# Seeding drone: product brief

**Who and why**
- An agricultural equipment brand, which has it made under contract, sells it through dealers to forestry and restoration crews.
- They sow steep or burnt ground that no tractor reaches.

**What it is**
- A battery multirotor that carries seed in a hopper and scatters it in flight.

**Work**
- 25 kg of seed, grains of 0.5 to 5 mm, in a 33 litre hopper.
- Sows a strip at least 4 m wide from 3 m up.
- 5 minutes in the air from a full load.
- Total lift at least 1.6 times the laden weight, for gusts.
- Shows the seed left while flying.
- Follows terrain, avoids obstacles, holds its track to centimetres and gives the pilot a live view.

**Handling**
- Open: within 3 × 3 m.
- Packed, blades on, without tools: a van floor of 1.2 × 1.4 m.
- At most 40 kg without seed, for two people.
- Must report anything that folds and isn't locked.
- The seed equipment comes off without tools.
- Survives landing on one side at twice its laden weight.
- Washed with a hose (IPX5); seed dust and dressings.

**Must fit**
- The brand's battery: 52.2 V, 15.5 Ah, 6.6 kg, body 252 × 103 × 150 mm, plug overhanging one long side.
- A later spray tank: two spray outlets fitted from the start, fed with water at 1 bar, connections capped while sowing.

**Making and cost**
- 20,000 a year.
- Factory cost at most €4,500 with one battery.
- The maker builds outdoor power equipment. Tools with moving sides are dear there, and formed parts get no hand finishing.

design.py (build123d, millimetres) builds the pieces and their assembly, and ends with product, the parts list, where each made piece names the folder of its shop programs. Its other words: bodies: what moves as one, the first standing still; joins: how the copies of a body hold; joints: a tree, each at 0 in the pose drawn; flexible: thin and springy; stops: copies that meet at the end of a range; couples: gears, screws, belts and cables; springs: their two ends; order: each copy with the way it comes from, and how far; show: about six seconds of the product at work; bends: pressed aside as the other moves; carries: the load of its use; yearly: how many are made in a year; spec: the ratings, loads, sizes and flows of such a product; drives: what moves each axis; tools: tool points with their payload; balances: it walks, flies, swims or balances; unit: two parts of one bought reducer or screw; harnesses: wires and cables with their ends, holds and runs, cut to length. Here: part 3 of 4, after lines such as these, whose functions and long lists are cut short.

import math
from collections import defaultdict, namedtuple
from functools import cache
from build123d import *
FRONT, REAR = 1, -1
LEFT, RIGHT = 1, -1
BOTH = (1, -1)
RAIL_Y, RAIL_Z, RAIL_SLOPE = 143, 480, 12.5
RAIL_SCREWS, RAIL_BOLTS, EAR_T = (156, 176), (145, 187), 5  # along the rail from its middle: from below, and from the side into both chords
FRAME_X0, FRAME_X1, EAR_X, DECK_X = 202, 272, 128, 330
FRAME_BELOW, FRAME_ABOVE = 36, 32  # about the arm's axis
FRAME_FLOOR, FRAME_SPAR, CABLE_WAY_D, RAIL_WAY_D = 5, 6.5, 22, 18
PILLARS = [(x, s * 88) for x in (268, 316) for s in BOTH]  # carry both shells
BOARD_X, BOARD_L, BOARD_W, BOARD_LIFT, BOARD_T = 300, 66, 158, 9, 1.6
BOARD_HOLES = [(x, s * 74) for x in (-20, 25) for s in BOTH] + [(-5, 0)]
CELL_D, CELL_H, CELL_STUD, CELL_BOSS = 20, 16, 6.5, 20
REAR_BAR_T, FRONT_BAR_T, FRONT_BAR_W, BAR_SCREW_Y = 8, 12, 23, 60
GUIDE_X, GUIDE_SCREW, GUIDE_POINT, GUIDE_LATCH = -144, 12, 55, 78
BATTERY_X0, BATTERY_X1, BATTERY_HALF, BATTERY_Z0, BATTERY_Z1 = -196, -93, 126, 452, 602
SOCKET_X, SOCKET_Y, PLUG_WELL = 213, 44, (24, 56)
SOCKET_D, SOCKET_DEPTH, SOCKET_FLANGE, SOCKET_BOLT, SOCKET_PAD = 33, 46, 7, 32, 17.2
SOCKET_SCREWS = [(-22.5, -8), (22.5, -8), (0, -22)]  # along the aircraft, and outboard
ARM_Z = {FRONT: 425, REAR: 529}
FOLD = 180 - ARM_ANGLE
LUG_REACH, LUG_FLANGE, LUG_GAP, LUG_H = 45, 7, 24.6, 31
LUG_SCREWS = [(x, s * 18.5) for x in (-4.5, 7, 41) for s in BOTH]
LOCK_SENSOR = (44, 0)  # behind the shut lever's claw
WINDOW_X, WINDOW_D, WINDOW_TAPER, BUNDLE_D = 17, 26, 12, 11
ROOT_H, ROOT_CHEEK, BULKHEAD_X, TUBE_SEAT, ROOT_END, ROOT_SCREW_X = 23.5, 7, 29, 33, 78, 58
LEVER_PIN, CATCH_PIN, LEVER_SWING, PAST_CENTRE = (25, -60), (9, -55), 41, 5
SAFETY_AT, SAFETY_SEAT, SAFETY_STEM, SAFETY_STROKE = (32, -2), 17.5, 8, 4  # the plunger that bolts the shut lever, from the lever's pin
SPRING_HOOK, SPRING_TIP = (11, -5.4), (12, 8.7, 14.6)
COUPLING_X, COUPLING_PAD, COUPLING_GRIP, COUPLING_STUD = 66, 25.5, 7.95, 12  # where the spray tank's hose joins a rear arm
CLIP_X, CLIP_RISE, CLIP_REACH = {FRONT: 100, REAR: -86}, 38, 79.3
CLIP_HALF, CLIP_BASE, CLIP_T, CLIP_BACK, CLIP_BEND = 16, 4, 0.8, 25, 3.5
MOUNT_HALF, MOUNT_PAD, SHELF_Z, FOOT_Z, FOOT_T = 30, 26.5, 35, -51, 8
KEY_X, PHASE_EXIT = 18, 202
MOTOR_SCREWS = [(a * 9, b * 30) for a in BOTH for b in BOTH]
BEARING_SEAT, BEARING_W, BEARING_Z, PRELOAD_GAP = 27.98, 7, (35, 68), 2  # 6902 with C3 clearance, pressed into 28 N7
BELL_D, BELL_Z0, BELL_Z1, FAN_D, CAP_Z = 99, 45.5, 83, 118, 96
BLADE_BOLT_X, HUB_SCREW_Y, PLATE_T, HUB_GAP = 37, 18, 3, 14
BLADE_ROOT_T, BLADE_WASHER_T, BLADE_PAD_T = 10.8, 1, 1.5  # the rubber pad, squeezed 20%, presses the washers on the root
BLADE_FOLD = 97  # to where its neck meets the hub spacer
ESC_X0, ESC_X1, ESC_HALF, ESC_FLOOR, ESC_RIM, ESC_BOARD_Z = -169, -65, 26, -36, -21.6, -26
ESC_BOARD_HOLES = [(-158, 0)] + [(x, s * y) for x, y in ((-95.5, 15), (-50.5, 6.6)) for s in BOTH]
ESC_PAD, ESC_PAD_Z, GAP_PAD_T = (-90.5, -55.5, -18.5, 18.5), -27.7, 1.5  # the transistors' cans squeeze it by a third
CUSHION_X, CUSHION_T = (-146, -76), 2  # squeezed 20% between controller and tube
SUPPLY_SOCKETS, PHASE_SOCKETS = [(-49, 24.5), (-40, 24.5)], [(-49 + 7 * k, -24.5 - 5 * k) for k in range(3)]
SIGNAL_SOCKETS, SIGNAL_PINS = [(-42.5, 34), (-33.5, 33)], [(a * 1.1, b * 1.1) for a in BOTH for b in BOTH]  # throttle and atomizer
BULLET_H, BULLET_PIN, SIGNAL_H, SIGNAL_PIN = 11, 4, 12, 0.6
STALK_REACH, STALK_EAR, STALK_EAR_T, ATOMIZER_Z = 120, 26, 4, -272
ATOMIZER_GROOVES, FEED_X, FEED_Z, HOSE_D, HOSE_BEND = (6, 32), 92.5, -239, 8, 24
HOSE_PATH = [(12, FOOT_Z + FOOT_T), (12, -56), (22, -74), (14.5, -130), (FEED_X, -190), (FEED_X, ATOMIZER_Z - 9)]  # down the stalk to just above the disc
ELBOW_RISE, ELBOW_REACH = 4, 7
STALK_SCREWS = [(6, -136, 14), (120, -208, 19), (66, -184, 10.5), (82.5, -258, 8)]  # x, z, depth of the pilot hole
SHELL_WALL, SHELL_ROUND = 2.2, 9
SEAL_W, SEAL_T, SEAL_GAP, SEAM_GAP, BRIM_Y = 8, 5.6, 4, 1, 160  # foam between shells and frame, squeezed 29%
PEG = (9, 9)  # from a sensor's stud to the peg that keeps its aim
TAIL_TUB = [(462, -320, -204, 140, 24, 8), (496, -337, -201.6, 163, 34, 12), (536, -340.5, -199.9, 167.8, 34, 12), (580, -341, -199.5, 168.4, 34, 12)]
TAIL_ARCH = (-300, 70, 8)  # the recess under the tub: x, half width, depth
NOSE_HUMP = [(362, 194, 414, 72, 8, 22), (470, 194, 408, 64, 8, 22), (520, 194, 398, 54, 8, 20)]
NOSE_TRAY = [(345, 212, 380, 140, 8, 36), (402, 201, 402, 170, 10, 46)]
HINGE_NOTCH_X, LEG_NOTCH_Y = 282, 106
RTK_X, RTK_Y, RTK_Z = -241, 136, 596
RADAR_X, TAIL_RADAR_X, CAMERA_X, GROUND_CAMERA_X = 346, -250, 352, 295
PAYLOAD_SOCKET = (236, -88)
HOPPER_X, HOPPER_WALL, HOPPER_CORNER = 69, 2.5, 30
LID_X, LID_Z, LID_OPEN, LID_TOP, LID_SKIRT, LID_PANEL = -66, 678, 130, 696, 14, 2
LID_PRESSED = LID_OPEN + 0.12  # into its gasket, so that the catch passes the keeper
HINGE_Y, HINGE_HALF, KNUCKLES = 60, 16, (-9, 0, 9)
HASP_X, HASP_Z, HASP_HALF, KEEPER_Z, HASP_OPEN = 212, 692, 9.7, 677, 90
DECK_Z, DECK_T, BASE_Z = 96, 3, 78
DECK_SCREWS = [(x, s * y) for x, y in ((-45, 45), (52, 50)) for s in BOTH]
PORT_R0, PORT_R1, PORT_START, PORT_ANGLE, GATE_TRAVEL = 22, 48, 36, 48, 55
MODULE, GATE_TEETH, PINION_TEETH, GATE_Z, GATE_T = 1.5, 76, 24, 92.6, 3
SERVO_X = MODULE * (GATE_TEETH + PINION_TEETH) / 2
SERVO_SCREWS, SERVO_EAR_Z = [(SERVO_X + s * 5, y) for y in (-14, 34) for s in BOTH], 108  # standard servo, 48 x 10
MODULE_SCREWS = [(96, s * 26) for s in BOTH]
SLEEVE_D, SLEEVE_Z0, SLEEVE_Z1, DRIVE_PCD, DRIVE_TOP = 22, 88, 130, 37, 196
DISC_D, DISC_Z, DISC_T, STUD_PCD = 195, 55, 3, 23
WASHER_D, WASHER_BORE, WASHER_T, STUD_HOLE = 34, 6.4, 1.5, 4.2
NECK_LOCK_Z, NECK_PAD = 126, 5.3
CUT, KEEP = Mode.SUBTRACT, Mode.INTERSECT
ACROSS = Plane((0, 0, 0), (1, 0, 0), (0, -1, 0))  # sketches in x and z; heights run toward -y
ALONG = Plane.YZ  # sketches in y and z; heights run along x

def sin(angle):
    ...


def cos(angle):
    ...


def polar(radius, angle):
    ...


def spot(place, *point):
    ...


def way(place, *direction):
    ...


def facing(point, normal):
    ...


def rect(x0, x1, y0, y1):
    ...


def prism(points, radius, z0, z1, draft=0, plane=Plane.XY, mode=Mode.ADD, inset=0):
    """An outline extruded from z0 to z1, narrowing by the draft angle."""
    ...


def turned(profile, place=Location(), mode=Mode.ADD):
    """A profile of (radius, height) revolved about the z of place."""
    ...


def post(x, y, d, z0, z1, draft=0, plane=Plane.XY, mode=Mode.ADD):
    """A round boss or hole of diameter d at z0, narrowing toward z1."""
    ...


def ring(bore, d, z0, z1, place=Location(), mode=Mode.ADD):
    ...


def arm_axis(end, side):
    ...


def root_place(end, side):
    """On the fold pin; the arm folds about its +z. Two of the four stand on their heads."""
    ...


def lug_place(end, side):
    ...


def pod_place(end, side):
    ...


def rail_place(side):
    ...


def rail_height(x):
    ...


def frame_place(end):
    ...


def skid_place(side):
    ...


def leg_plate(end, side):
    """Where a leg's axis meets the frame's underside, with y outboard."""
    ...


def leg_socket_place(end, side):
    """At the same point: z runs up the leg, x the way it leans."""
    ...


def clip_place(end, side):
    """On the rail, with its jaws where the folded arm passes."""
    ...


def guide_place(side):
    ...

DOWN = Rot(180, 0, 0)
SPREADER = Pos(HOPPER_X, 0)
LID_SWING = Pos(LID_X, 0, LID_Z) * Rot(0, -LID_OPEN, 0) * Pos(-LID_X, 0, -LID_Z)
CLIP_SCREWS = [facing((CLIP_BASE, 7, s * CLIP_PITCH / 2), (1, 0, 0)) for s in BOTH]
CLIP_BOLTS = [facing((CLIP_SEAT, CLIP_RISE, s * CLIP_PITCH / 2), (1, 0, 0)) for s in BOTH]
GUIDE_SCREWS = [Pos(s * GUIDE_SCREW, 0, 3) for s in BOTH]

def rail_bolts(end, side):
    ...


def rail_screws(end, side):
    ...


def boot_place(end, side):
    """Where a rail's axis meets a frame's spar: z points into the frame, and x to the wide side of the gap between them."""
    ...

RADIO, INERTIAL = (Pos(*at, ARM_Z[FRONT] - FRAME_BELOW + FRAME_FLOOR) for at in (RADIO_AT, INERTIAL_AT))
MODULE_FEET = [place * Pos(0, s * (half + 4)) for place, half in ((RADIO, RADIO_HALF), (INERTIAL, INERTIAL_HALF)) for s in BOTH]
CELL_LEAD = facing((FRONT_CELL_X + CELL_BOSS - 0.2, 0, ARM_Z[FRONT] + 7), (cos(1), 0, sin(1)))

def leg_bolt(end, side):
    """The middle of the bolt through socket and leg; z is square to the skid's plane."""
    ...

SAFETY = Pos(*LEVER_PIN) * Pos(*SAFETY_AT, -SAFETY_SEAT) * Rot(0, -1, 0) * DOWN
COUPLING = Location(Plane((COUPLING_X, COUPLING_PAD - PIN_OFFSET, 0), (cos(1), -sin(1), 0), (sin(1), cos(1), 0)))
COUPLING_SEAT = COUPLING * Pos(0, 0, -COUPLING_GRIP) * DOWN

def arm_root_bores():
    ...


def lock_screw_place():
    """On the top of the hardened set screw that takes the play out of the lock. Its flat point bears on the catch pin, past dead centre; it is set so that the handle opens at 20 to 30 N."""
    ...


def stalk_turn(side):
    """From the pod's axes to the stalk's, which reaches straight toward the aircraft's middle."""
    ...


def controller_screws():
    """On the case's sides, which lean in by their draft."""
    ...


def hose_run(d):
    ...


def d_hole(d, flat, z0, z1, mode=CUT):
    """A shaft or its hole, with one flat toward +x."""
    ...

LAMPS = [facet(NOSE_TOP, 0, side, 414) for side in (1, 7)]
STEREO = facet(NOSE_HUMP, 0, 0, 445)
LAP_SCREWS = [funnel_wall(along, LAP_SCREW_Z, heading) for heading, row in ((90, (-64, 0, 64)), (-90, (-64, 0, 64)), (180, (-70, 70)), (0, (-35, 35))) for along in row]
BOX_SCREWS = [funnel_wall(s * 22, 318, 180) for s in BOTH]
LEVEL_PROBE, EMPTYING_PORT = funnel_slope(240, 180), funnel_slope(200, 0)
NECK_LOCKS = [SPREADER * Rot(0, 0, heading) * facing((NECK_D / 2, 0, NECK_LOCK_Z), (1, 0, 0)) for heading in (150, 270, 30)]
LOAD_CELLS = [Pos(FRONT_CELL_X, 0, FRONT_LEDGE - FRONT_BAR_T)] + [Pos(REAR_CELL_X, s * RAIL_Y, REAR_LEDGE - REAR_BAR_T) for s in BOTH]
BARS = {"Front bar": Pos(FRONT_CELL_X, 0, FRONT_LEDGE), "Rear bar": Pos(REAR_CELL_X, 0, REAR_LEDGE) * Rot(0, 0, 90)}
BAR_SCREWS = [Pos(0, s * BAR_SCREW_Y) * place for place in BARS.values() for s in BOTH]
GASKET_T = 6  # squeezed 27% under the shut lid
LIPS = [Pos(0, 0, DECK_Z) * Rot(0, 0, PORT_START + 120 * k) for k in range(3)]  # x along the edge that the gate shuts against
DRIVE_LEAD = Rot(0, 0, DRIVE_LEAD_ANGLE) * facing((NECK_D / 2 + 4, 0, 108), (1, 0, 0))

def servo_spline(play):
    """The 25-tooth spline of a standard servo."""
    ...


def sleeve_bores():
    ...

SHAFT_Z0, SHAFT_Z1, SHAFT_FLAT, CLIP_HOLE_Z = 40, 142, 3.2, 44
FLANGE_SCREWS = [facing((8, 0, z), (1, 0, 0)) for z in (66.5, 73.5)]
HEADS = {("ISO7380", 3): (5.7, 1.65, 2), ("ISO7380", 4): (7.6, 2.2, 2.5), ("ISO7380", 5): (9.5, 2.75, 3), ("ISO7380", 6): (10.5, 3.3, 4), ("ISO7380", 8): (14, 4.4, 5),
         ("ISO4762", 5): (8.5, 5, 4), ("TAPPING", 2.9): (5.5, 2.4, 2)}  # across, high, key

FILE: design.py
def make_screw(standard, d, length):
    across, high, key = HEADS[standard, d]
    crown = [(across / 2, high * 0.9), (across * 0.45, high)] if standard == "ISO4762" else [(across / 2, high * 0.15), (across * 0.42, high * 0.75, high * 0.6), (across * 0.26, high)]
    tip = (0.3, 0.8 * d) if standard == "TAPPING" else (0.38 * d, 0.12 * d)
    with BuildPart() as screw:
        turned([(0, -length), (tip[0], -length), (d / 2, tip[1] - length), (d / 2, 0), (across / 2, 0), *crown, (0, high)])
        prism([polar(key / 2 / cos(30), 60 * k) for k in range(6)], 0, high * 0.4, high, mode=CUT)
    return screw.part


def make_set_screw(d, length):
    with BuildPart() as screw:
        turned([(0, -length), (0.38 * d, -length), (d / 2, 0.12 * d - length), (d / 2, 0), (0, 0)])
        prism([polar(d / 4 / cos(30), 60 * k) for k in range(6)], 0, -2, 0, mode=CUT)
    return screw.part


def make_nut(d, flats, high, collar=0):
    with BuildPart() as nut:
        prism([polar(flats / 2 / cos(30), 60 * k) for k in range(6)], 0, 0, high)
        if collar:
            post(0, 0, flats - 0.4, high, collar, 15)
        post(0, 0, d, 0, 10, mode=CUT)
    return nut.part


def make_wing_nut():
    with BuildPart() as nut:
        post(0, 0, 12, 0, 7.8, 9)
        for s in BOTH:
            prism([(s * 4, 2.8), (s * 11, 6), (s * 15, 13.8, 2), (s * 10, 15.6, 2), (s * 4, 7.8)], 0, -1.2, 1.2, 0, ACROSS)
        post(0, 0, 6, 0, 10, mode=CUT)
    return nut.part


def make_ring(bore, d, high):
    with BuildPart() as piece:
        ring(bore, d, 0, high)
    return piece.part


def make_dowel(d, length):
    with BuildPart() as pin:
        post(0, 0, d, 0, length)
        chamfer(pin.edges().filter_by(GeomType.CIRCLE), d / 10)
    return pin.part


def make_circlip(bore, d, high, mouth):
    with BuildPart() as clip:
        ring(bore, d, 0, high)
        prism(rect(0, d, -mouth / 2, mouth / 2), 0, 0, high, mode=CUT)
    return clip.part


def make_r_clip():
    with BuildPart() as clip:
        with BuildLine() as path:
            FilletPolyline((9, 0), (-13, 0), (-13, 6), (-4.6, 1.6), (0, 4.1), (4.6, 1.6), (9, 4), radius=1.6)
        with BuildSketch(Plane(path.wire() @ 0, z_dir=path.wire() % 0)):
            Circle(0.6)
        sweep(path=path.wire())
    return clip.part


def make_insert():
    with BuildPart() as insert:
        ring(5, 6, -5, 0)
    return insert.part


def make_gap_pad():
    with BuildPart() as pad:
        prism(rect(*ESC_PAD), 2, 0, GAP_PAD_T)
    return pad.part


def make_cushion():
    with BuildPart() as pad:
        prism(rect(-6, 6, -8, 8), 1, 0, CUSHION_T)
    return pad.part


def make_bullet_socket():
    r = BULLET_PIN / 2
    with BuildPart() as socket:
        turned([(0, -2.4), (r, -2.4), (r, 0), (3.5, 0), (3.5, BULLET_H), (2.75, BULLET_H), (2.75, 2), (0, 2)])
    return socket.part


def make_signal_socket():  # M5 circular socket
    with BuildPart() as socket:
        turned([(0, 0), (3.5, 0), (3.5, 4), (2.5, 4), (2.5, SIGNAL_H), (0, SIGNAL_H)])
        for x, y in SIGNAL_PINS:
            post(x, y, SIGNAL_PIN, -2.4, 0)
    return socket.part


P_CLIP_EYE = (7, 15.5)


def make_p_clip():
    with BuildPart() as clip:
        prism(rect(0, 1.5, -6, P_CLIP_EYE[1]), 0, -6, 6, 0, ALONG)
        post(*P_CLIP_EYE, BUNDLE_D + 3.4, -6, 6, 0, ALONG)
        post(*P_CLIP_EYE, BUNDLE_D, -6, 6, 0, ALONG, CUT)
        post(0, 0, 5.3, -2, 1, 0, ACROSS, CUT)
    return clip.part


def make_snap_bush(d, wall):
    """Lines a hole that cables pass; its rounded flange stands on z = 0."""
    r = d / 2
    with BuildPart() as bush:
        turned([(r + 1.5, 0), (r + 1.5, 1.6), (r - 1.2, 1.6, 1.5), (r - 1.2, -wall, 0.6), (r, -wall), (r, 0)])
    return bush.part


def make_lead_grommet():
    with BuildPart() as grommet:
        turned([(2.25, 1), (4.5, 1), (4.5, -0.5), (3.55, -0.5), (3.55, -4.2), (4.5, -4.2), (3.5, -5.7), (2.25, -5.7)])
    return grommet.part


def make_shoulder_screw(d, length, shoulder_d, shoulder, head_d, head):
    with BuildPart() as screw:
        turned([(0, -length), (d / 2, -length), (d / 2, 0), (shoulder_d / 2, 0), (shoulder_d / 2, shoulder), (head_d / 2, shoulder), (head_d / 2, shoulder + head, 0.5), (0, shoulder + head)])
        prism(rect(-head_d, head_d, -d / 8, d / 8), 0, shoulder + head / 2, shoulder + head, mode=CUT)
    return screw.part


def make_cable_bush():
    with BuildPart() as bush:
        turned([(2.75, -1.5), (5.5, -1.5), (5.5, 0), (4, 0), (4, FOOT_T), (2.75, FOOT_T)])
    return bush.part


def make_tie_mount():
    with BuildPart() as mount:
        prism(rect(-6, 6, -6, 6), 1, 0, 1)
        prism(rect(-4, 4, -2.5, 2.5), 0, 1, 3.6)
        prism(rect(-2, 2, -3, 3), 0, 1, 2.6, mode=CUT)
    return mount.part


def make_spray_hose():
    """From the elbow in the motor mount, down the stalk's neck and through its arm, to the atomizer's disc."""
    with BuildPart() as hose:
        add(hose_run(HOSE_D))
        add(hose_run(HOSE_D - 2), mode=CUT)
    return hose.part


def hose_elbow(d, length):
    """A block on z = 0 with a spigot down, and a port along x for the arm's 6 x 4 hose."""
    with BuildPart() as elbow:
        prism(rect(-5.2, 5.2, 0, 2 * ELBOW_RISE - 0.5), 2, -ELBOW_REACH, ELBOW_REACH, 0, ALONG)
        post(0, 0, d, 0, -length)
        post(0, 0, 4.5, -length, ELBOW_RISE + 2.2, mode=CUT)
        post(0, ELBOW_RISE, 4, 0, ELBOW_REACH, 0, ALONG, CUT)
    return elbow.part


def make_spray_elbow():
    return hose_elbow(HOSE_D - 1.9, FOOT_T)


def make_spray_coupling():
    return hose_elbow(10, COUPLING_GRIP + COUPLING_STUD)


def make_coupling_cap():
    with BuildPart() as cap:
        turned([(0, 0), (5, 0), (5, -6), (6.5, -6), (6.5, 2, 1), (0, 2)])
    return cap.part


def make_star_knob(length):
    with BuildPart() as knob:
        turned([(0, -length), (2.5, -length), (2.5, 0), (5, 0), (5, 4), (11, 5), (11, 13, 2), (0, 13)])
        for k in range(8):
            post(*polar(12.5, 45 * k), 5, 3, 14, mode=CUT)
    return knob.part


def gland_stud(aimed=True):
    """The hollow M10 x 1 stud that holds a sealed unit in a shell and carries its lead, and the peg beside it."""
    post(0, 0, 10, -9, 0)
    if aimed:
        post(*PEG, 3, -3, 0)


def make_rtk_antenna():
    with BuildPart() as antenna:
        turned([(0, 0), (18.5, 0), (17.5, 26, 4), (0, 26)])
        for z in (8, 14):
            ring(34.6, 40, z, z + 1, mode=CUT)
        gland_stud(False)
    return antenna.part


def make_nose_radar():
    with BuildPart() as radar:
        turned([(0, 0), (41, 0), (41, 8), (40, 9), (38, 79, 6), (0, 79)])
        gland_stud()
    return radar.part


def make_tail_radar():
    with BuildPart() as radar:
        prism(rect(-15, 15, -38, 38), 6, 0, 62, 1)
        fillet(radar.edges().group_by(Axis.Z)[-1], 3)
        gland_stud()
    return radar.part


def twin_lens(plan, lenses):
    with BuildPart() as unit:
        prism(plan, 6, 0, 14, 5)
        for x, y in lenses:
            turned([(0, 13), (6, 11.5), (9, 14), (9, 15), (0, 15)], Pos(x, y), CUT)
        gland_stud()
    return unit.part


def make_lamp():
    return twin_lens(rect(-15, 15, -26, 26), [(0, s * 12) for s in BOTH])

def make_stereo_camera():
    return twin_lens(rect(-38, 38, -13, 13), [(s * 25, 0) for s in BOTH])


def make_camera_yoke():
    with BuildPart() as yoke:
        prism(rect(-12, 12, -27, 27), 4, 0, 36)
        prism(rect(-15, 15, -16.3, 16.3), 0, 4, 40, mode=CUT)
        post(0, 24, 6.1, -22, 22, 0, ACROSS, CUT)
        gland_stud()
    return yoke.part


def make_camera_head():
    with BuildPart() as head:
        prism(rect(-13, 13, 11, 37), 7, -16, 16, 0, ACROSS)
        post(0, 24, 6, -21.5, 21.5, 0, ACROSS)
        post(0, 24, 16, 12, 17, 5, ALONG)
    return head.part


def make_payload_socket():  # M12 panel socket
    with BuildPart() as socket:
        prism([polar(10, 60 * k) for k in range(6)], 0, 0, 4)
        post(0, 0, 12, 4, 12)
        gland_stud(False)
    return socket.part


def make_level_probe():
    with BuildPart() as probe:
        post(0, 0, 18, 0, 4, 20)
        post(0, 0, 10, -14, 0)
    return probe.part


def make_catch_washer():
    """DIN 137 A3. One on each side of the catch keeps it where it is put."""
    with BuildPart() as washer:
        ring(23.2, 24, -4, 4, Pos(0, 0, -11.3) * Location(ACROSS))
        ring(3.2, 6, -1, 2, mode=KEEP)
    return washer.part


def make_lock_sensor():
    with BuildPart() as sensor:
        turned([(0, 0), (3.5, 0), (3.5, LUG_FLANGE), (2.5, LUG_FLANGE), (2.5, 16), (1.8, 16), (1.8, 19), (0, 19)])
    return sensor.part


def make_safety_body():
    with BuildPart() as body:
        prism([polar(4 / cos(30), 60 * k) for k in range(6)], 0, 0, 3.5)
        post(0, 0, 6, 0, -SAFETY_STEM)
        post(0, 0, 4.06, 5, -SAFETY_STEM, mode=CUT)
    return body.part


def make_safety_plunger():
    tip = -SAFETY_STEM - SAFETY_STROKE
    with BuildPart() as plunger:
        turned([(0, tip), (2, tip, 1.2), (2, 3.5), (3.5, 3.5), (3.5, 6), (5, 7.5), (5, 10, 1.2), (0, 10)])
    return plunger.part


def make_link_antenna():
    with BuildPart() as antenna:
        turned([(0, -FOOT_T), (4, -FOOT_T), (4, 0), (22, 0), (22, 13, 2), (5.5, 14), (4.2, 99, 2), (0, 99)])
    return antenna.part


def make_load_cell():
    with BuildPart() as cell:
        turned([(0, -CELL_H - CELL_STUD), (4, -CELL_H - CELL_STUD), (4, -CELL_H), (CELL_D / 2, -CELL_H), (CELL_D / 2, -2), (8, -2), (8, 0), (2.5, 0), (2.5, -9), (0, -9)])
    return cell.part


def make_module(half, high):
    """A sealed box with a foot at each end."""
    with BuildPart() as module:
        prism(rect(-15, 15, -half, half), 3, 0, high)
        prism(rect(-6, 6, -half - 8, half + 8), 3, 0, 3)
        for s in BOTH:
            post(0, s * (half + 4), 3.2, 0, 3, mode=CUT)
    return module.part


def make_battery_socket():
    with BuildPart() as socket:
        prism(rect(-PLUG_WELL[0] - 5, 10, -PLUG_WELL[1] - 5, PLUG_WELL[1] + 5), 1, 0, SEAL_GAP)  # rubber-faced; the cover's well stands on it
        prism(rect(-14, 4, -32, 32), 3, -12, 0)
        prism(rect(-11, 7, -36, 36), 6, 4, 10)
        for k in range(12):
            prism(rect(-7, 3, 5 * k - 28.2, 5 * k - 26.8), 0, 10, 21)
        for s in BOTH:
            post(4, s * SOCKET_Y, 4.5, 0, 4, mode=CUT)
    return socket.part


def make_battery():
    plug, lug = ARM_Z[REAR] + FRAME_ABOVE + 10, rail_height(GUIDE_X) + GUIDE_LATCH - 0.3
    groove = [(14, BATTERY_Z0), (5.8, BATTERY_Z0 + 22), (5.8, rail_height(GUIDE_X) + GUIDE_POINT + 2)]
    with BuildPart() as pack:
        prism(rect(BATTERY_X0, BATTERY_X1, -BATTERY_HALF, BATTERY_HALF), 8, BATTERY_Z0, BATTERY_Z1)
        prism(rect(-SOCKET_X - 20, BATTERY_X0 + 10, -52, 52), 5, plug, BATTERY_Z1)
        chamfer(pack.edges().group_by(Axis.Z)[-1], 3)
        prism(rect(-SOCKET_X - 7.1, -SOCKET_X + 3.1, -28.3, 28.3), 0, plug, plug + 12, mode=CUT)
        for s in BOTH:
            prism([(GUIDE_X + x, z) for x, z in groove] + [(GUIDE_X - x, z) for x, z in groove[::-1]], 0, s * (BATTERY_HALF - 6), s * 140, 0, ACROSS, CUT)
            prism(rect(-142 + s * 10, -142 + s * 34, -55, 55), 6, BATTERY_Z1 - 26, BATTERY_Z1, mode=CUT)  # finger room beside the handle
        prism(rect(-160, -124, -49, 49), 0, BATTERY_Z1 - 26, BATTERY_Z1 - 10, mode=CUT)
        for y in range(-100, 101, 10):  # cooling slots
            prism(rect(BATTERY_X0 - 1, BATTERY_X0 + 4, y - 3, y + 3), 0, BATTERY_Z0 + 10, BATTERY_Z0 + 32, mode=CUT)
        prism([(-BATTERY_HALF, lug), (-BATTERY_HALF - 6.5, lug), (-BATTERY_HALF - 6.5, lug - 2), (-BATTERY_HALF, lug - 18)], 0, GUIDE_X - 7.5, GUIDE_X + 7.5, 0, ALONG)  # on one side, so that one hand frees it
        post(-142, 85, 14, BATTERY_Z1, BATTERY_Z1 + 1)  # power button
    return pack.part


def make_atomizer_motor():
    with BuildPart() as motor:
        post(0, 0, 36, 0, 42)
        post(0, 0, 5.1, 0, 20, mode=CUT)
        for z in ATOMIZER_GROOVES:
            ring(34, 40, z - 0.8, z + 0.8, mode=CUT)
    return motor.part


def make_atomizer_shaft():
    with BuildPart() as shaft:
        post(0, 0, 5, -10, 19.9)
        post(0, 0, 8, -10, -0.5)
        d_hole(5, 2.05, -17.7, -10, Mode.ADD)
        post(0, 0, 4, -24, -17.7)
    return shaft.part


def make_spreader_drive():
    with BuildPart() as case:
        turned([(7, SLEEVE_Z1), (22.5, SLEEVE_Z1), (22.5, DRIVE_TOP - 8), (15, DRIVE_TOP), (7, DRIVE_TOP)])
        for bore in sleeve_bores():
            post(0, 0, 3, 0, 8, 0, Plane(bore.place), CUT)
    return case.part


def make_drive_output():
    with BuildPart() as output:
        post(0, 0, 13.9, SLEEVE_Z1 + 2.5, DRIVE_TOP - 12)
        d_hole(8.04, SHAFT_FLAT + 0.02, SLEEVE_Z1, SHAFT_Z1 + 1)
    return output.part


def make_agitator_hub():
    with BuildPart() as hub:
        post(0, 0, 13.9, DRIVE_TOP - 11.5, DRIVE_TOP + 0.3)
        post(0, 0, 30, DRIVE_TOP + 0.3, DRIVE_TOP + 13)
        for s in BOTH:
            post(0, ROD_PATH[0][1], 4.1, s * 3, s * 16, 0, ALONG, CUT)
            post(s * 9, 0, 4, ROD_PATH[0][1], DRIVE_TOP + 13, mode=CUT)
    return hub.part


ROD_PATH, ROD_D, ROD_BEND = [(3, DRIVE_TOP + 6), (44, DRIVE_TOP + 6), (38, 148)], 4, 8


def make_agitator_rod():
    with BuildPart() as rod:
        with BuildLine(ACROSS) as path:
            FilletPolyline(*ROD_PATH, radius=ROD_BEND)
        with BuildSketch(Plane(path.wire() @ 0, z_dir=path.wire() % 0)):
            Circle(ROD_D / 2)
        sweep(path=path.wire())
    return rod.part


def make_gate_servo():
    with BuildPart() as servo:
        prism(rect(SERVO_X - 10, SERVO_X + 10, -10, 30), 2, DECK_Z + DECK_T + 0.3, 132)
        prism(rect(SERVO_X - 9, SERVO_X + 9, -19, 39), 2, SERVO_EAR_Z, SERVO_EAR_Z + 2.5)
        post(SERVO_X, 0, 8.1, DECK_Z, 110, mode=CUT)
        for x, y in SERVO_SCREWS:
            post(x, y, 3.4, SERVO_EAR_Z, SERVO_EAR_Z + 3, mode=CUT)
    return servo.part


def make_servo_output():
    with BuildPart() as output:
        post(0, 0, 8, GATE_Z + GATE_T, 109.9)
        prism(servo_spline(0), 0, GATE_Z - 0.9, GATE_Z + GATE_T)
        post(0, 0, 3, GATE_Z - 1, GATE_Z + 7, mode=CUT)
    return output.part


def make_spreader_module():
    with BuildPart() as module:
        prism(rect(88, 103, -34, 34), 3, DECK_Z + DECK_T, 134)
        for y in range(-28, 29, 7):
            prism(rect(102, 108, y - 1, y + 1), 0, DECK_Z + DECK_T + 1, 133)
        post(-14, 112, 12, 102, 114, 0, ALONG)
        for x, y in MODULE_SCREWS:
            post(x, y, 3, DECK_Z, DECK_Z + 10, mode=CUT)
    return module.part


# ---------------------------------------------------------------- where each copy goes, in the order of assembly

PLACES, BODIES = defaultdict(list), defaultdict(list, frame=[])
ORDER, JOINS, JOINTS, STOPS, DRIVES, SPRINGS, BENDS = ([] for _ in range(7))
ARMS = {"front right": (FRONT, RIGHT), "front left": (FRONT, LEFT), "rear left": (REAR, LEFT), "rear right": (REAR, RIGHT)}
BLADE_HEADINGS = {"front right": (78, -86), "front left": (46, -134), "rear left": (112, -68), "rear right": (126, -54)}
UP, X, Y = (0, 0, 1), (1, 0, 0), (0, 1, 0)


def put(name, places, body="frame", steps=ORDER, via=UP, travel=40):
    """Fits copies of a piece; each comes from the direction via in its own axes. Gives their names."""
    names, last = [], None
    for place in places if isinstance(places, list) else [places]:
        PLACES[name].append(place)
        names.append(f"{name}-{len(PLACES[name])}")
        BODIES[body].append(names[-1])
        if last and last["from"] == way(place, *via):
            last["put"].append(names[-1])
        else:
            steps.append(last := {"put": [names[-1]], "from": way(place, *via), "travel": travel})
    return names if isinstance(places, list) else names[0]


def put_with(name, place, body, steps):
    """The moving part of the bought unit that the last step fitted."""
    steps[-1]["put"].append(put(name, place, body, []))
    return steps[-1]["put"][-1]


def put_group(name, group, steps, direction, travel):
    steps += [{"group": name, "steps": group}, {"put": ["@" + name], "from": direction, "travel": travel}]


def by_path(steps, *moves):
    """The last step's way is not straight: its moves, from its place outward."""
    steps[-1] = {"put": steps[-1]["put"], "path": moves}


def pour(name, place, on, body="frame", steps=ORDER):
    """Resin or a sealing bead, which cures on the copy that it is laid on."""
    copy = put(name, place, body, steps)
    steps[-1] = {"put": [copy], "in_place": "poured"}
    JOINS.append([copy, on, "glue"])
    return copy


def put_sealed(name, place, steps, wall=SHELL_WALL):
    """A sealed unit on its gland stud, with the nut inside the shell."""
    unit = put(name, place, steps=steps)
    put("Gland nut", place * Pos(0, 0, -wall) * DOWN, steps=steps, travel=12)
    return unit


def hinge(name, on, moves, place, **more):
    JOINTS.append({"name": name, "type": "hinge", "on": on, "moves": moves, "at": spot(place, 0, 0, 0), "axis": way(place, *UP), **more})


def board_place(end):
    return frame_place(end) * Pos(BOARD_X, 0, ARM_Z[end] - FRAME_BELOW + BOARD_LIFT)


def grommet_place(end, side):
    return lug_place(end, side) * Location(Plane((WINDOW_X, -LUG_REACH, 0), X, Y))


def lock_sensor_place(end, side):
    return lug_place(end, side) * facing((LOCK_SENSOR[0], LUG_FLANGE - LUG_REACH, LOCK_SENSOR[1]), (0, -1, 0))


def elbow_place(side):
    x, z = HOSE_PATH[0]
    return pod_place(REAR, side) * Pos(spot(stalk_turn(side), x, 0, z))


def tray_tie(end, side):
    """On the rear frame's floor, under an arm's bundle."""
    return Pos(-219 if end == FRONT else -233, side * (72 if end == FRONT else 90), ARM_Z[REAR] - FRAME_BELOW + FRAME_FLOOR) * Rot(0, 0, side * 90)


TIES, CLIPS, STOWED = {}, {}, {}
TIE_LIFT = 8.7


def build_frame():
    for end, name in ((REAR, "Rear frame"), (FRONT, "Front frame")):
        steps, along = ORDER if end == REAR else [], way(rail_place(LEFT), *X)
        frame = put(name, frame_place(end), steps=steps)
        JOINS.extend([boot, frame, "press"] for boot in put("Rail boot", [boot_place(end, side) for side in BOTH], steps=steps, via=(0, 0, -1), travel=12))
        if end == REAR:
            for side, rail in ((LEFT, "Left rail"), (RIGHT, "Right rail")):
                put(rail, rail_place(side), via=X, travel=90)
        else:
            JOINS.append([put("Lead grommet", CELL_LEAD, steps=steps, travel=15), frame, "snap"])
            put_group("front frame", steps, ORDER, along, 90)
        put("Screw M5x12", [place * Pos(0, 0, 6) for side in BOTH for place in rail_screws(end, side)])
        put("Screw M5x16", [place * Pos(0, 0, EAR_T) for side in BOTH for place in rail_bolts(end, side)])
    for side, hand in ((LEFT, "left"), (RIGHT, "right")):
        gear = []
        put("Skid", skid_place(side), steps=gear)
        for end, name in ((FRONT, "Front"), (REAR, "Rear")):
            put(f"{name} {hand} socket", leg_socket_place(end, side), steps=gear, travel=60)
            put("Screw M5x45", leg_bolt(end, side) * Pos(0, 0, SOCKET_PAD), steps=gear, travel=50)
            put("Lock nut M5", leg_bolt(end, side) * DOWN * Pos(0, 0, SOCKET_PAD), steps=gear)
        put_group(f"{hand} skid", gear, ORDER, (0, 0, -1), 60)
        put("Screw M5x12", [leg_plate(end, side) * Pos(x, y, FRAME_FLOOR) for end in BOTH for x, y in SOCKET_SCREWS], travel=90)
        for end in BOTH:
            clip, seat = [], clip_place(end, side)
            put("Arm clip", seat, steps=clip)
            CLIPS[end, side] = put("Clip spring", seat * Pos(CLIP_REACH, CLIP_RISE), steps=clip, via=X)
            put("Screw M4x12", [seat * place * Pos(0, 0, CLIP_T) for place in CLIP_BOLTS], steps=clip, travel=15)
            put("Lock nut M4", [seat * place * Pos(0, 0, -CLIP_BASE) * DOWN for place in CLIP_BOLTS], steps=clip, travel=8)
            put_group(CLIPS[end, side].lower(), clip, ORDER, way(seat, *X), 40)
            put("Wide washer M4", [seat * place for place in CLIP_SCREWS])
            put("Screw M4x8", [seat * place * Pos(0, 0, 1) for place in CLIP_SCREWS])
        put("Battery guide", guide_place(side))
        put("Screw M3x6", [guide_place(side) * place for place in GUIDE_SCREWS])
    for name, (end, side) in ARMS.items():
        TIES[name, "tray"] = put("Tie mount", tray_tie(end, side), travel=80)
        put("Lock sensor", lock_sensor_place(end, side), via=(0, 0, -1))
        steps = []
        lug = put("Hinge lug", lug_place(end, side), steps=steps)
        grommet = put("Hinge grommet", grommet_place(end, side), steps=steps, via=(0, 0, -1))
        JOINS.extend([[TIES[name, "tray"], "Rear frame-1", "glue"], [grommet, lug, "press"]])
        put_group(f"{name} lug", steps, ORDER, way(lug_place(end, side), *Y), 40)
        put("Screw M6x14", [lug_place(end, side) * facing((x, LUG_FLANGE - LUG_REACH, z), Y) for x, z in LUG_SCREWS], travel=70)
    put("Load cell", LOAD_CELLS)
    put("Cell screw", LOAD_CELLS[0])
    put("Radio", RADIO, travel=80)
    put("Inertial unit", INERTIAL, travel=80)
    put("Screw M3x8", [place * Pos(0, 0, 3) for place in MODULE_FEET], travel=80)
    for end, name in ((FRONT, "Flight board"), (REAR, "Power board")):
        put(name, board_place(end), travel=80)
        put("Screw M3x8", [board_place(end) * Pos(x, y, BOARD_T) for x, y in BOARD_HOLES], travel=80)
    put("Battery socket", BATTERY_SOCKET)
    put("Screw M4x12", [BATTERY_SOCKET * Pos(4, s * SOCKET_Y, 4) for s in BOTH])


def build_motor(name, pod, spin, steps):
    arm, rotor, motor, bell = f"{name} arm", f"{name} rotor", [], []
    base = put("Motor base", pod, arm, motor)
    for z in reversed(BEARING_Z):
        JOINS.append([put("Motor bearing outer", pod * Pos(0, 0, z), arm, motor, (0, 0, -1), 60), base, "press"])
        put_with("Motor bearing inner", pod * Pos(0, 0, z), rotor, motor)
        if z == BEARING_Z[1]:
            put("Bearing spacer", pod * Pos(0, 0, BEARING_Z[0] + BEARING_W), arm, motor, (0, 0, -1), 60)
    cap = put("Rotor cap", spin, rotor, bell)
    shaft = put("Motor shaft", spin, rotor, bell, travel=80)
    stator = put("Stator", pod, arm, motor)
    magnets = put_with("Magnet ring", spin, rotor, motor)
    JOINS.extend([[shaft, cap, "press"], [stator, base, "glue"], [magnets, cap, "glue"]])
    put("Wave washer", spin * Pos(0, 0, BEARING_Z[1] + BEARING_W), rotor, motor)
    put_group(f"{name} bell", bell, motor, way(pod, *UP), 70)
    JOINS.append([put("Shaft circlip", spin * Pos(0, 0, BEARING_Z[0]) * DOWN, rotor, motor), shaft, "snap"])
    put_group(f"{name} motor", motor, steps, way(pod, *UP), 40)
    for x, y in MOTOR_SCREWS:
        put("Screw M5x12", pod * Pos(x, y, SHELF_Z - 5) * DOWN, arm, steps)
        by_path(steps, way(pod, 0, 0, -13), way(pod, 0, 2 * y, 0))
    hinge(rotor, arm, rotor, pod * Pos(0, 0, 55))
    DRIVES.append({"joint": rotor, "by": [stator, magnets], "rated": 9, "peak": 16, "speed": 18480, "brake": False})


def build_controller(name, pod, steps):
    arm, controller, stuffed, top = f"{name} arm", [], [], pod * Pos(0, 0, ESC_BOARD_Z + BOARD_T)
    board = put("Controller board", top * DOWN, arm, stuffed)
    for socket, sites in (("Bullet socket", SUPPLY_SOCKETS + PHASE_SOCKETS), ("Signal socket", SIGNAL_SOCKETS)):
        JOINS.extend([copy, board, "solder"] for copy in put(socket, [top * Pos(site) for site in sites], arm, stuffed))
    case = put("Controller case", pod, arm, controller)
    JOINS.append([put("Gap pad", pod * Pos(0, 0, ESC_PAD_Z), arm, controller), case, "glue"])
    put_group(f"{name} board", stuffed, controller, way(pod, *UP), 40)
    put("Screw M3x6", [top * Pos(hole) for hole in ESC_BOARD_HOLES], arm, controller)
    resin = pour("Potting", pod, case, arm, controller)
    JOINS.extend([pad, resin, "glue"] for pad in put("Cushion", [pod * Pos(x, 0, ESC_RIM) for x in CUSHION_X], arm, controller))
    put("Controller saddle", pod, arm, steps, travel=70)
    put_group(f"{name} controller", controller, steps, way(pod, 0, 0, -1), 50)
    by_path(steps, way(pod, 0, 0, -9), way(pod, -6, 0, 0), way(pod, 0, 0, -50))
    put("Screw M3x8", [pod * place * Pos(0, 0, 2.25) for place in controller_screws()], arm, steps)


def build_arm(name):
    end, side = ARMS[name]
    root, pod, arm, rotor, steps = root_place(end, side), pod_place(end, side), f"{name} arm", f"{name} rotor", []
    upright = root * (Location() if end == side else DOWN)
    first, second = (heading - arm_axis(end, side).orientation.Z for heading in BLADE_HEADINGS[name])
    bent = (second - first) % 360 / 2 - 90
    spin = pod * Rot(0, 0, first + bent)

    sleeve = put("Arm root", root, arm, steps)
    JOINS.extend([bush, sleeve, "press"] for bush in put("Fold bush", [root * turn * Pos(0, 0, ROOT_H) for turn in (Location(), DOWN)], arm, steps))
    lever_place = root * Pos(*LEVER_PIN)
    lock = []
    lever = put("Lock lever", lever_place, f"{name} lever", lock)
    setter = put("Lock screw", lever_place * lock_screw_place(), f"{name} lever", lock)
    spring = put("Lock spring", lever_place, f"{name} lever", lock)
    put_group(f"{name} lock", lock, steps, way(root, 0, -1, 0), 50)
    JOINS.append([put("Lever pin", lever_place * Pos(0, 0, -22.5), arm, steps, travel=60), sleeve, "press"])
    safety = [put("Safety body", root * SAFETY, arm, steps), put_with("Safety plunger", root * SAFETY, f"{name} safety", steps)]
    tube = put("Arm tube", pod, arm, steps, X, 120)
    JOINS.append([tube, sleeve, "glue"])
    put("Screw M4x5", [root * bore.place for bore in arm_root_bores() if bore.d == 4], arm, steps)
    if end == REAR:
        put("Spray coupling", root * COUPLING_SEAT, arm, steps)
        by_path(steps, way(root * COUPLING, 0, 0, -23.5), way(root, -90, 0, 0))
        put("Gland nut", root * COUPLING, arm, steps)
        put("Coupling cap", root * COUPLING * Pos(0, 0, COUPLING_STUD), arm, steps)
    mount = put("Motor mount", pod, arm, steps, X, 80)
    JOINS.extend([[mount, tube, "glue"], [put("Tube bush", pod * facing((MOUNT_HALF, 0, 0), X), arm, steps), tube, "press"]])
    build_motor(name, pod, spin, steps)
    put("P-clip", pod * Pos(KEY_X, MOUNT_PAD), arm, steps, Y)
    put("Screw M5x10", pod * facing((KEY_X, MOUNT_PAD + 1.5, 0), Y), arm, steps)  # these two key the mount, and end within the tube's wall
    put("Screw M5x8", pod * facing((KEY_X, -MOUNT_PAD, 0), (0, -1, 0)), arm, steps)
    build_controller(name, pod, steps)
    put_group(arm, steps, ORDER, way(root, *X), 80)
    put("Fold pin", upright, travel=80)
    put("Fold pin clip", upright * Pos(0, 0, -LUG_H - 1.32) * Rot(0, 0, -end * side * 90), via=(-1, 0, 0), travel=20)
    catch = put("Catch pin", upright * Pos(CATCH_PIN[0], end * side * CATCH_PIN[1], -30), travel=80)
    JOINS.append([catch, f"Hinge lug-{len(PLACES['Arm root'])}", "press"])
    if end == REAR:
        build_stalk(name, pod * stalk_turn(side))
    else:
        put("Link antenna", pod * Pos(0, 0, FOOT_Z) * DOWN, arm)
    for s, guard in ((LEFT, "Left guard"), (RIGHT, "Right guard")):
        put(guard, pod, arm, via=(0, s, 0), travel=80)
        put("Screw M5x10", pod * facing((-KEY_X, s * (MOUNT_PAD + 2.5), 0), (0, s, 0)), arm)

    # Before an arm folds its rotor is turned across it and both blades are laid inward along the tube; on a front arm all this is turned 35 degrees further.
    splay = 0 if end == REAR else end * side * 35
    across = (splay + 90 - first - bent + 90) % 180 - 90
    stowed = {f"{name} safety": SAFETY_STROKE, f"{name} lock": -LEVER_SWING, rotor: across}
    z = CAP_Z + PLATE_T
    put("Clamp plate", spin * Pos(0, 0, CAP_Z), rotor)
    put("Hub spacer", spin * Pos(0, 0, z), rotor)
    for k, lag in enumerate((-bent, bent)):
        bolt, blade_name = spin * Rot(0, 0, 180 * k) * Pos(BLADE_BOLT_X, 0, z), f"{name} blade {k + 1}"
        put("Blade sleeve", bolt, rotor)
        put("Blade washer", bolt, rotor)
        copy = put("CW blade" if end == side else "CCW blade", bolt * Pos(0, 0, BLADE_WASHER_T + BLADE_ROOT_T / 2) * Rot(0, 0, lag), blade_name)
        washer = put("Blade washer", bolt * Pos(0, 0, BLADE_WASHER_T + BLADE_ROOT_T), rotor)
        put("Blade pad", bolt * Pos(0, 0, 2 * BLADE_WASHER_T + BLADE_ROOT_T), rotor)
        hinge(blade_name, rotor, blade_name, bolt, range=[-BLADE_FOLD - lag, BLADE_FOLD - lag], holds_by=[washer, copy])
        stowed[blade_name] = math.copysign(90, sin(first + bent + across + 180 * k - splay)) - lag
    put("Clamp plate", spin * Pos(0, 0, z + HUB_GAP), rotor)
    put("Screw M5x30", [spin * Pos(0, s * HUB_SCREW_Y, z + HUB_GAP + PLATE_T) for s in BOTH], rotor)
    put("Screw M8x30", [spin * Pos(s * BLADE_BOLT_X, 0, z + HUB_GAP + PLATE_T) for s in BOTH], rotor)

    JOINTS.insert(0, {"name": f"{name} fold", "type": "hinge", "on": "frame", "moves": arm, "at": spot(root, 0, 0, 0), "axis": way(root, *UP), "range": [0, FOLD], "after": stowed, "holds_by": [setter, catch]})
    STOWED.update(stowed)
    if end == REAR:  # the front arm folds first
        ahead = next(joint for joint in JOINTS if joint["name"] == name.replace("rear", "front") + " fold")
        stowed.update({**ahead["after"], ahead["name"]: FOLD})
    hinge(f"{name} lock", arm, f"{name} lever", lever_place, range=[-LEVER_SWING, 0], after={f"{name} safety": SAFETY_STROKE}, holds_by=[safety[1], lever])
    hinge(f"{name} safety", arm, f"{name} safety", root * SAFETY, type="slide", range=[0, SAFETY_STROKE], holds_by=safety)
    STOPS.append({"joint": f"{name} lock", "at": -LEVER_SWING, "between": [lever, sleeve]})
    STOPS.extend([{"joint": f"{name} fold", "at": 0, "between": [sleeve, catch]}, {"joint": f"{name} lock", "at": 0, "between": [lever, tube]}])
    BENDS.append([CLIPS[end, side], tube])
    SPRINGS.append({"copy": spring, "from": [arm, spot(lever_place, *SPRING_TIP)], "to": [f"{name} lever", spot(lever_place, *SPRING_HOOK, 5)]})


def build_stalk(name, place):
    arm, spinner, steps = f"{name} arm", f"{name} atomizer", []
    shell = put("Stalk shell", place, arm, steps)
    seat = place * Pos(STALK_REACH, 0, ATOMIZER_Z)
    motor = put("Atomizer motor", seat, arm, steps, (0, -1, 0))
    shaft = put_with("Atomizer shaft", seat, spinner, steps)
    hose = put("Spray hose", place, arm, steps, (0, -1, 0))
    put("Stalk cover", place, arm, steps, (0, -1, 0))
    put("Tapping screw", [place * facing((x, -2.5, z), (0, -1, 0)) for x, z, _ in STALK_SCREWS], arm, steps)
    put("Atomizer disc", seat * Pos(0, 0, -13), spinner, steps, (0, 0, -1))
    put("Lock nut M4", seat * Pos(0, 0, -18) * DOWN, spinner, steps)
    put("Cable bush", place * Pos(0, 0, FOOT_Z), arm, via=(0, 0, -1))
    put_group(f"{name} stalk", steps, ORDER, way(place, 0, 0, -1), 40)
    put("Screw M4x12", [place * Pos(0, s * STALK_EAR, FOOT_Z - STALK_EAR_T) * DOWN for s in BOTH], arm)
    elbow = put("Spray elbow", elbow_place(ARMS[name][1]), arm)
    by_path(ORDER, way(place, 0, 0, FOOT_T + 1), way(PLACES["Spray elbow"][-1], 70, 0, 0))
    JOINS.extend([[hose, shell, "clamp"], [elbow, hose, "press"]])
    hinge(spinner, arm, spinner, seat)
    DRIVES.append({"joint": spinner, "by": [motor, shaft], "rated": 0.05, "peak": 0.12, "speed": 60000, "brake": False})


def build_shells():
    tub, tray, tail, nose = [], [], [], []
    for end, frame in ((FRONT, "Front frame-1"), (REAR, "Rear frame-1")):
        rim, floor = (frame_place(end) * Pos(0, 0, ARM_Z[end] + z) for z in (FRAME_ABOVE, -FRAME_BELOW))
        seals = [put("Nose rim seal", rim)] if end == FRONT else [put("Tail rim seal", rim), put("Tail rim seal", rim * Pos(0, 0, SEAL_T) * DOWN, via=(0, 0, -1))]
        seals += [put("Floor seal", floor * DOWN), *put("Corner seal", [floor * Pos(FRAME_X1, s * (LEG_NOTCH_Y + 26)) * Rot(0, -1, 0) * Location(ALONG) * Pos(0, 32) for s in BOTH])]
        JOINS.extend([seal, frame, "glue"] for seal in seals)
    pour("Tail seam seal", Location(), put("Tail tub", Location(), steps=tub), steps=tub)
    put_sealed("Tail radar", TAIL_RADAR, tub)
    pour("Nose seam seal", Location(), put("Nose tray", Location(), steps=tray), steps=tray)
    put_sealed("Payload socket", PAYLOAD_PLACE, tray)
    put_sealed("Stereo camera", GROUND_CAMERA, tray)
    put("Camera yoke", CAMERA, steps=tray)
    put_with("Camera head", CAMERA, "camera", tray)
    put("Gland nut", CAMERA * Pos(0, 0, -SHELL_WALL) * DOWN, steps=tray)
    put("Tail cover", Location(), steps=tail)
    for place in RTK_PLACES:
        put_sealed("RTK antenna", place, tail)
    put("Nose cover", Location(), steps=nose)
    for name, place in (("Nose radar", NOSE_RADAR), ("Stereo camera", STEREO), *(("Lamp", place) for place in LAMPS)):
        put_sealed(name, place, nose)
    for name, steps, end, up in (("tail tub", tub, REAR, -1), ("nose tray", tray, FRONT, -1), ("tail cover", tail, REAR, 1), ("nose cover", nose, FRONT, 1)):
        put_group(name, steps, ORDER, (0, 0, up), 150)
        if steps is tub:
            by_path(ORDER, (0, 0, -45), (-200, 0, 0))
        seat = Pos(0, 0, ARM_Z[end] + FRAME_ABOVE) if up > 0 else Pos(0, 0, ARM_Z[end] - FRAME_BELOW) * DOWN
        put("Screw M4x10", [Pos(end * x, y) * seat * Pos(0, 0, 2.5) for x, y in PILLARS], travel=60)
    hinge("camera tilt", "frame", "camera", facing(spot(CAMERA, 0, 0, 24), Y), range=[-20, 70])
    DRIVES.append({"joint": "camera tilt", "by": ["Camera yoke-1", "Camera head-1"], "rated": 0.05, "peak": 0.1, "speed": 90, "brake": False})


def build_hopper():
    """Hopper and spreader are built on the bench, and go into the aircraft as one."""
    steps, lower = [], []
    put("Hopper bin", Location(), steps=steps)
    for name, place in BARS.items():
        put(name, place, steps=steps, via=(0, 0, -1))
    put("Wide washer M4", [place * Pos(0, 0, HOPPER_WALL) for place in BAR_SCREWS], steps=steps)
    put("Screw M4x10", [place * Pos(0, 0, HOPPER_WALL + 1) for place in BAR_SCREWS], steps=steps, travel=200)
    JOINS.append([put("Hopper rim", Location(), steps=steps), "Hopper bin-1", "weld"])
    JOINS.append([put("Keeper pin", facing((HASP_X, -15, KEEPER_Z), Y), steps=steps), "Hopper rim-1", "press"])
    put("Hopper funnel", Location(), steps=lower)
    put_sealed("Level probe", LEVEL_PROBE * Pos(0, 0, -HOPPER_WALL) * DOWN, lower, HOPPER_WALL)
    put("Sensor box", Location(), steps=lower, via=(-1, 0, 0), travel=100)
    put("Tapping screw", [place * Pos(0, 0, -HOPPER_WALL) * DOWN for place in BOX_SCREWS], steps=lower, travel=20)
    JOINS.append([put("Emptying cap", EMPTYING_PORT, steps=lower), "Hopper funnel-1", "snap"])
    put_group("funnel", lower, steps, (0, 0, -1), 60)
    put("Screw M4x12", LAP_SCREWS, steps=steps, travel=15)
    put("Lock nut M4", [place * Pos(0, 0, -2 * HOPPER_WALL - 0.05) * DOWN for place in LAP_SCREWS], steps=steps, travel=15)
    build_spreader(steps)
    put_group("hopper", steps, ORDER, UP, 0)
    by_path(ORDER, (-19, 0, 0), (0, 0, 600))
    put("Hopper knob", [place * Pos(0, 0, REAR_BAR_T) for place in LOAD_CELLS[1:]])


def build_lid():
    lid = []
    put("Lid", LID_SWING, "lid", lid)
    JOINS.append([put("Lid gasket", LID_SWING * Pos(0, 0, LID_TOP - HOPPER_WALL - GASKET_T), "lid", lid, (0, 0, -1)), "Lid-1", "glue"])
    hasp = LID_SWING * Pos(HASP_X, 0, HASP_Z) * Location(ACROSS)
    put("Lid catch", hasp * Rot(0, 0, HASP_OPEN), "catch", lid, (0, -1, 0))
    washers = put("Catch washer", [hasp * turn * Pos(0, 0, HASP_HALF) for turn in (Location(), DOWN)], "lid", lid, (1, 0, 0), 15)
    JOINS.append([put("Catch pivot", hasp * Pos(0, 0, -14), "lid", lid), "Lid-1", "press"])
    put_group("lid", lid, ORDER, UP, 60)
    JOINS.extend([pin, "Hopper rim-1", "press"] for pin in put("Lid pin", [facing((LID_X, s * (HINGE_Y - HINGE_HALF), LID_Z), (0, s, 0)) for s in BOTH], travel=90))
    hinge("lid", "frame", "lid", facing((LID_X, 0, LID_Z), Y), range=[0, LID_PRESSED])
    hinge("catch", "lid", "catch", hasp * DOWN, range=[-19, HASP_OPEN], after={"lid": LID_PRESSED}, holds_by=[washers[0], "Lid catch-1"])
    STOPS.append({"joint": "lid", "at": 0, "between": ["Lid-1", "Hopper rim-1"]})

def build_spreader(hopper):
    at = lambda x, y, z: SPREADER * Pos(x, y, z)
    steps, drive, below = [], [], (0, 0, -1)
    put("Bearing sleeve", SPREADER, steps=drive)
    for z in (SLEEVE_Z0 + 2, SLEEVE_Z1 - 5):
        JOINS.append([put("Shaft bearing outer", at(0, 0, z), steps=drive, travel=60), "Bearing sleeve-1", "press"])
        JOINS.append([put_with("Shaft bearing inner", at(0, 0, z), "disc", drive), "Disc shaft-1", "press"])
        if z < DECK_Z:
            put("Disc shaft", SPREADER, "disc", drive, travel=110)
    put("Spreader drive", SPREADER, steps=drive)
    put_with("Drive output", SPREADER, "disc", drive)
    put_with("Agitator hub", SPREADER, "agitator", drive)
    put("Screw M3x10", [SPREADER * bore.place * Pos(0, 0, -4) * DOWN for bore in sleeve_bores()], steps=drive)
    put("Agitator rod", [SPREADER * Rot(0, 0, a) for a in (0, 180)], "agitator", drive, X)
    put("Set screw", [at(s * 9, 0, DRIVE_TOP + 13) for s in BOTH], "agitator", drive)
    housing = put("Spreader housing", SPREADER, steps=steps)
    JOINS.extend([insert, housing, "press"] for insert in put("Neck insert", [place * Pos(0, 0, NECK_PAD) for place in NECK_LOCKS], steps=steps))  # knurled and melted in
    JOINS.append([put("Lead grommet", SPREADER * DRIVE_LEAD, steps=steps), housing, "snap"])
    put_group("spreader drive", drive, steps, UP, 110)
    JOINS.append(["Bearing sleeve-1", housing, "press"])
    put("Gate servo", SPREADER, steps=steps)
    put_with("Servo output", at(SERVO_X, 0, 0), "pinion", steps)
    put("Tapping screw", [at(x, y, SERVO_EAR_Z + 2.5) for x, y in SERVO_SCREWS], steps=steps)
    put("Spreader module", SPREADER, steps=steps)
    put("Screw M3x8", [at(x, y, DECK_Z) * DOWN for x, y in MODULE_SCREWS], steps=steps)
    JOINS.extend([lip, housing, "glue"] for lip in put("Gate lip", [SPREADER * place for place in LIPS], steps=steps, via=below, travel=70))
    put("Gate", at(0, 0, GATE_Z), "gate", steps, below, 70)
    put("Gate circlip", at(0, 0, GATE_Z - 1.35), steps=steps, via=below, travel=70)
    JOINS.append(["Gate circlip-1", "Bearing sleeve-1", "snap"])
    put("Gate pinion", at(SERVO_X, 0, GATE_Z), "pinion", steps, below)
    put("Wide washer", at(SERVO_X, 0, GATE_Z - 1) * DOWN, "pinion", steps)
    put("Screw M3x8", at(SERVO_X, 0, GATE_Z - 1.8) * DOWN, "pinion", steps)
    put("Spreader base", SPREADER, steps=steps, via=below, travel=70)
    put("Tapping screw", [at(x, y, DECK_Z + DECK_T) for x, y in DECK_SCREWS], steps=steps)
    put("Drive flange", SPREADER, "disc", steps, below, 60)
    put("Set screw", [SPREADER * place * Pos(0, 0, SHAFT_FLAT - 3) for place in FLANGE_SCREWS], "disc", steps, travel=120)
    put("Spreading disc", at(0, 0, DISC_Z), "disc", steps, below)
    put("Disc washer", at(0, 0, DISC_Z - WASHER_T), "disc", steps, below)
    put("Wing nut", at(0, 0, DISC_Z - WASHER_T) * DOWN * Rot(0, 0, 90), "disc", steps)
    JOINS.append([put("R-clip", at(0, 0, CLIP_HOLE_Z), "disc", steps, (-1, 0, 0)), "Disc shaft-1", "snap"])
    put_group("spreader", steps, hopper, below, 220)
    put("Lock knob", NECK_LOCKS[0] * Pos(0, 0, NECK_PAD), steps=hopper, travel=15)
    put("Screw M5x10", [place * Pos(0, 0, NECK_PAD) for place in NECK_LOCKS[1:]], steps=hopper, travel=90)
    hinge("disc", "frame", "disc", at(0, 0, 110))
    hinge("agitator", "frame", "agitator", at(0, 0, DRIVE_TOP))
    hinge("gate", "frame", "gate", at(0, 0, GATE_Z), range=[0, GATE_TRAVEL])
    hinge("gate pinion", "frame", "pinion", at(SERVO_X, 0, GATE_Z))
    DRIVES.extend([{"joint": "disc", "by": ["Spreader drive-1", "Drive output-1"], "rated": 0.6, "peak": 1.5, "speed": 7800, "brake": False},
                   {"joint": "gate", "by": ["Gate servo-1", "Servo output-1"], "rated": 0.9, "peak": 2.6, "speed": 100, "brake": False}])


BATTERY_SOCKET = Pos(-SOCKET_X, 0, ARM_Z[REAR] + FRAME_ABOVE)
TAIL_RADAR = Pos(TAIL_RADAR_X, 0, TAIL_TUB[0][0] + TAIL_ARCH[2]) * DOWN
NOSE_RADAR = Pos(RADAR_X, 0, NOSE_HUMP[-1][0])
CAMERA = Pos(CAMERA_X, 0, NOSE_TRAY[0][0]) * DOWN
GROUND_CAMERA = Pos(GROUND_CAMERA_X, 0, NOSE_TRAY[0][0]) * DOWN * Rot(0, 0, 90)
PAYLOAD_PLACE = Pos(*PAYLOAD_SOCKET, NOSE_TRAY[0][0]) * DOWN
RTK_PLACES = [Pos(RTK_X, s * RTK_Y, RTK_Z) for s in BOTH]

build_frame()
for arm_name in ARMS:
    build_arm(arm_name)
build_shells()
build_hopper()
JOINS.append([put("Battery", Location(), travel=180), "Battery guide-2", "snap"])
build_lid()


# ---------------------------------------------------------------- wiring
# VBAT, 52 V and 120 A in a laden hover, 350 A for seconds: battery (switch, fuse and protection inside) - socket - power board - an XT90 for each arm.
#   Each arm's controller drives its rotor motor on three phase leads of 42 A, and in the rear arms feeds the atomizer through 2 A.
# VPAY, 52 V through 3 A: power board - M12 socket - spreader module, which drives disc motor and gate servo and reads the level probe.
# VFLIGHT, 12 V from a converter of its own: flight computer, inertial unit and radio. VNOSE stands in for it through a diode.
# 12 V from the second converter: VNOSE, through 3 A and a fuse at each port, to nose radar, cameras and lamps; VTAIL, through 1 A,
#   to tail radar, RTK units and the rear lock sensors. Each board makes its own 3.3 V.
# Three separate CAN buses at 500 kbit/s: PCAN to the controllers alone, with a pulse line to each in reserve; CAN to the sensors, which send
# distances and positions; SCAN to the spreader.
# The three load cells end at bridge amplifiers, the four arm lock sensors at processor inputs.
# There is no stop button: the battery's switch and the remote stop the drives.

HARNESSES = []
BUS, PAYLOAD_BUS = ("GND", "CANH", "CANL"), ("VPAY", "GND", "SCANH", "SCANL")
SENSOR_WIRE = {FRONT: "AWG26 PTFE", REAR: "AWG28"}  # each bears its fuse's current
COLOURS = ("red", "black", "yellow", "green")
ATOMIZER_PINS = (1, 4, 3)  # ground lies where the throttle has it, so that the two like plugs do no harm if swapped


def on_unit(copy, by, place):
    """A harness end on a bought unit; z of place is the way out."""
    return {"on": copy, "by": by, "at": spot(place, 0, 0, 0), "out": way(place, *UP), "row": way(place, *X)}


def on_board(board, ref, **more):
    return {"board": board, "ref": ref, "keyed": "by a label", **more}


def hold(place, **how):
    """The bundle passes along x of place."""
    return {**how, "at": spot(place, 0, 0, 0), "along": way(place, *X)}


def spots(place, *points):
    return [spot(place, *point) for point in points]


def wires(nets, size, amps, start="a", end="b", pins=(1, 2, 3, 4)):
    """From pins of the start to those of the end in turn; only the first two carry the supply."""
    return [[net, f"{start}.{pin}", f"{end}.{k}", f"{size} {colour}", amps if k < 3 else 0.02] for k, (net, colour, pin) in enumerate(zip(nets, COLOURS, pins), 1)]


def lead(name, after, a, b, via, conductors, cover="sleeve", **holds):
    HARNESSES.append({"name": name, "after": after, "ends": {"a": a, "b": b}, "holds": holds, "runs": [{"via": ["a", *via, "b"]} | ({"cover": cover} if cover else {})], "wires": conductors})


def into_frame(end, side, out, up):
    """The way through a rail's boot, from the rail into the frame."""
    return [(end * x, side * (RAIL_Y + out), rail_height(end * FRAME_X0) + up) for x in (FRAME_X0 - 6, FRAME_X0 + 8)]


def through_rail(side, out, up):
    return [*into_frame(REAR, side, out, up)[::-1], *spots(rail_place(side), *((x, side * out, up - 5) for x in (-140, -70, 0, 70, 140))), *into_frame(FRONT, side, out, up)]
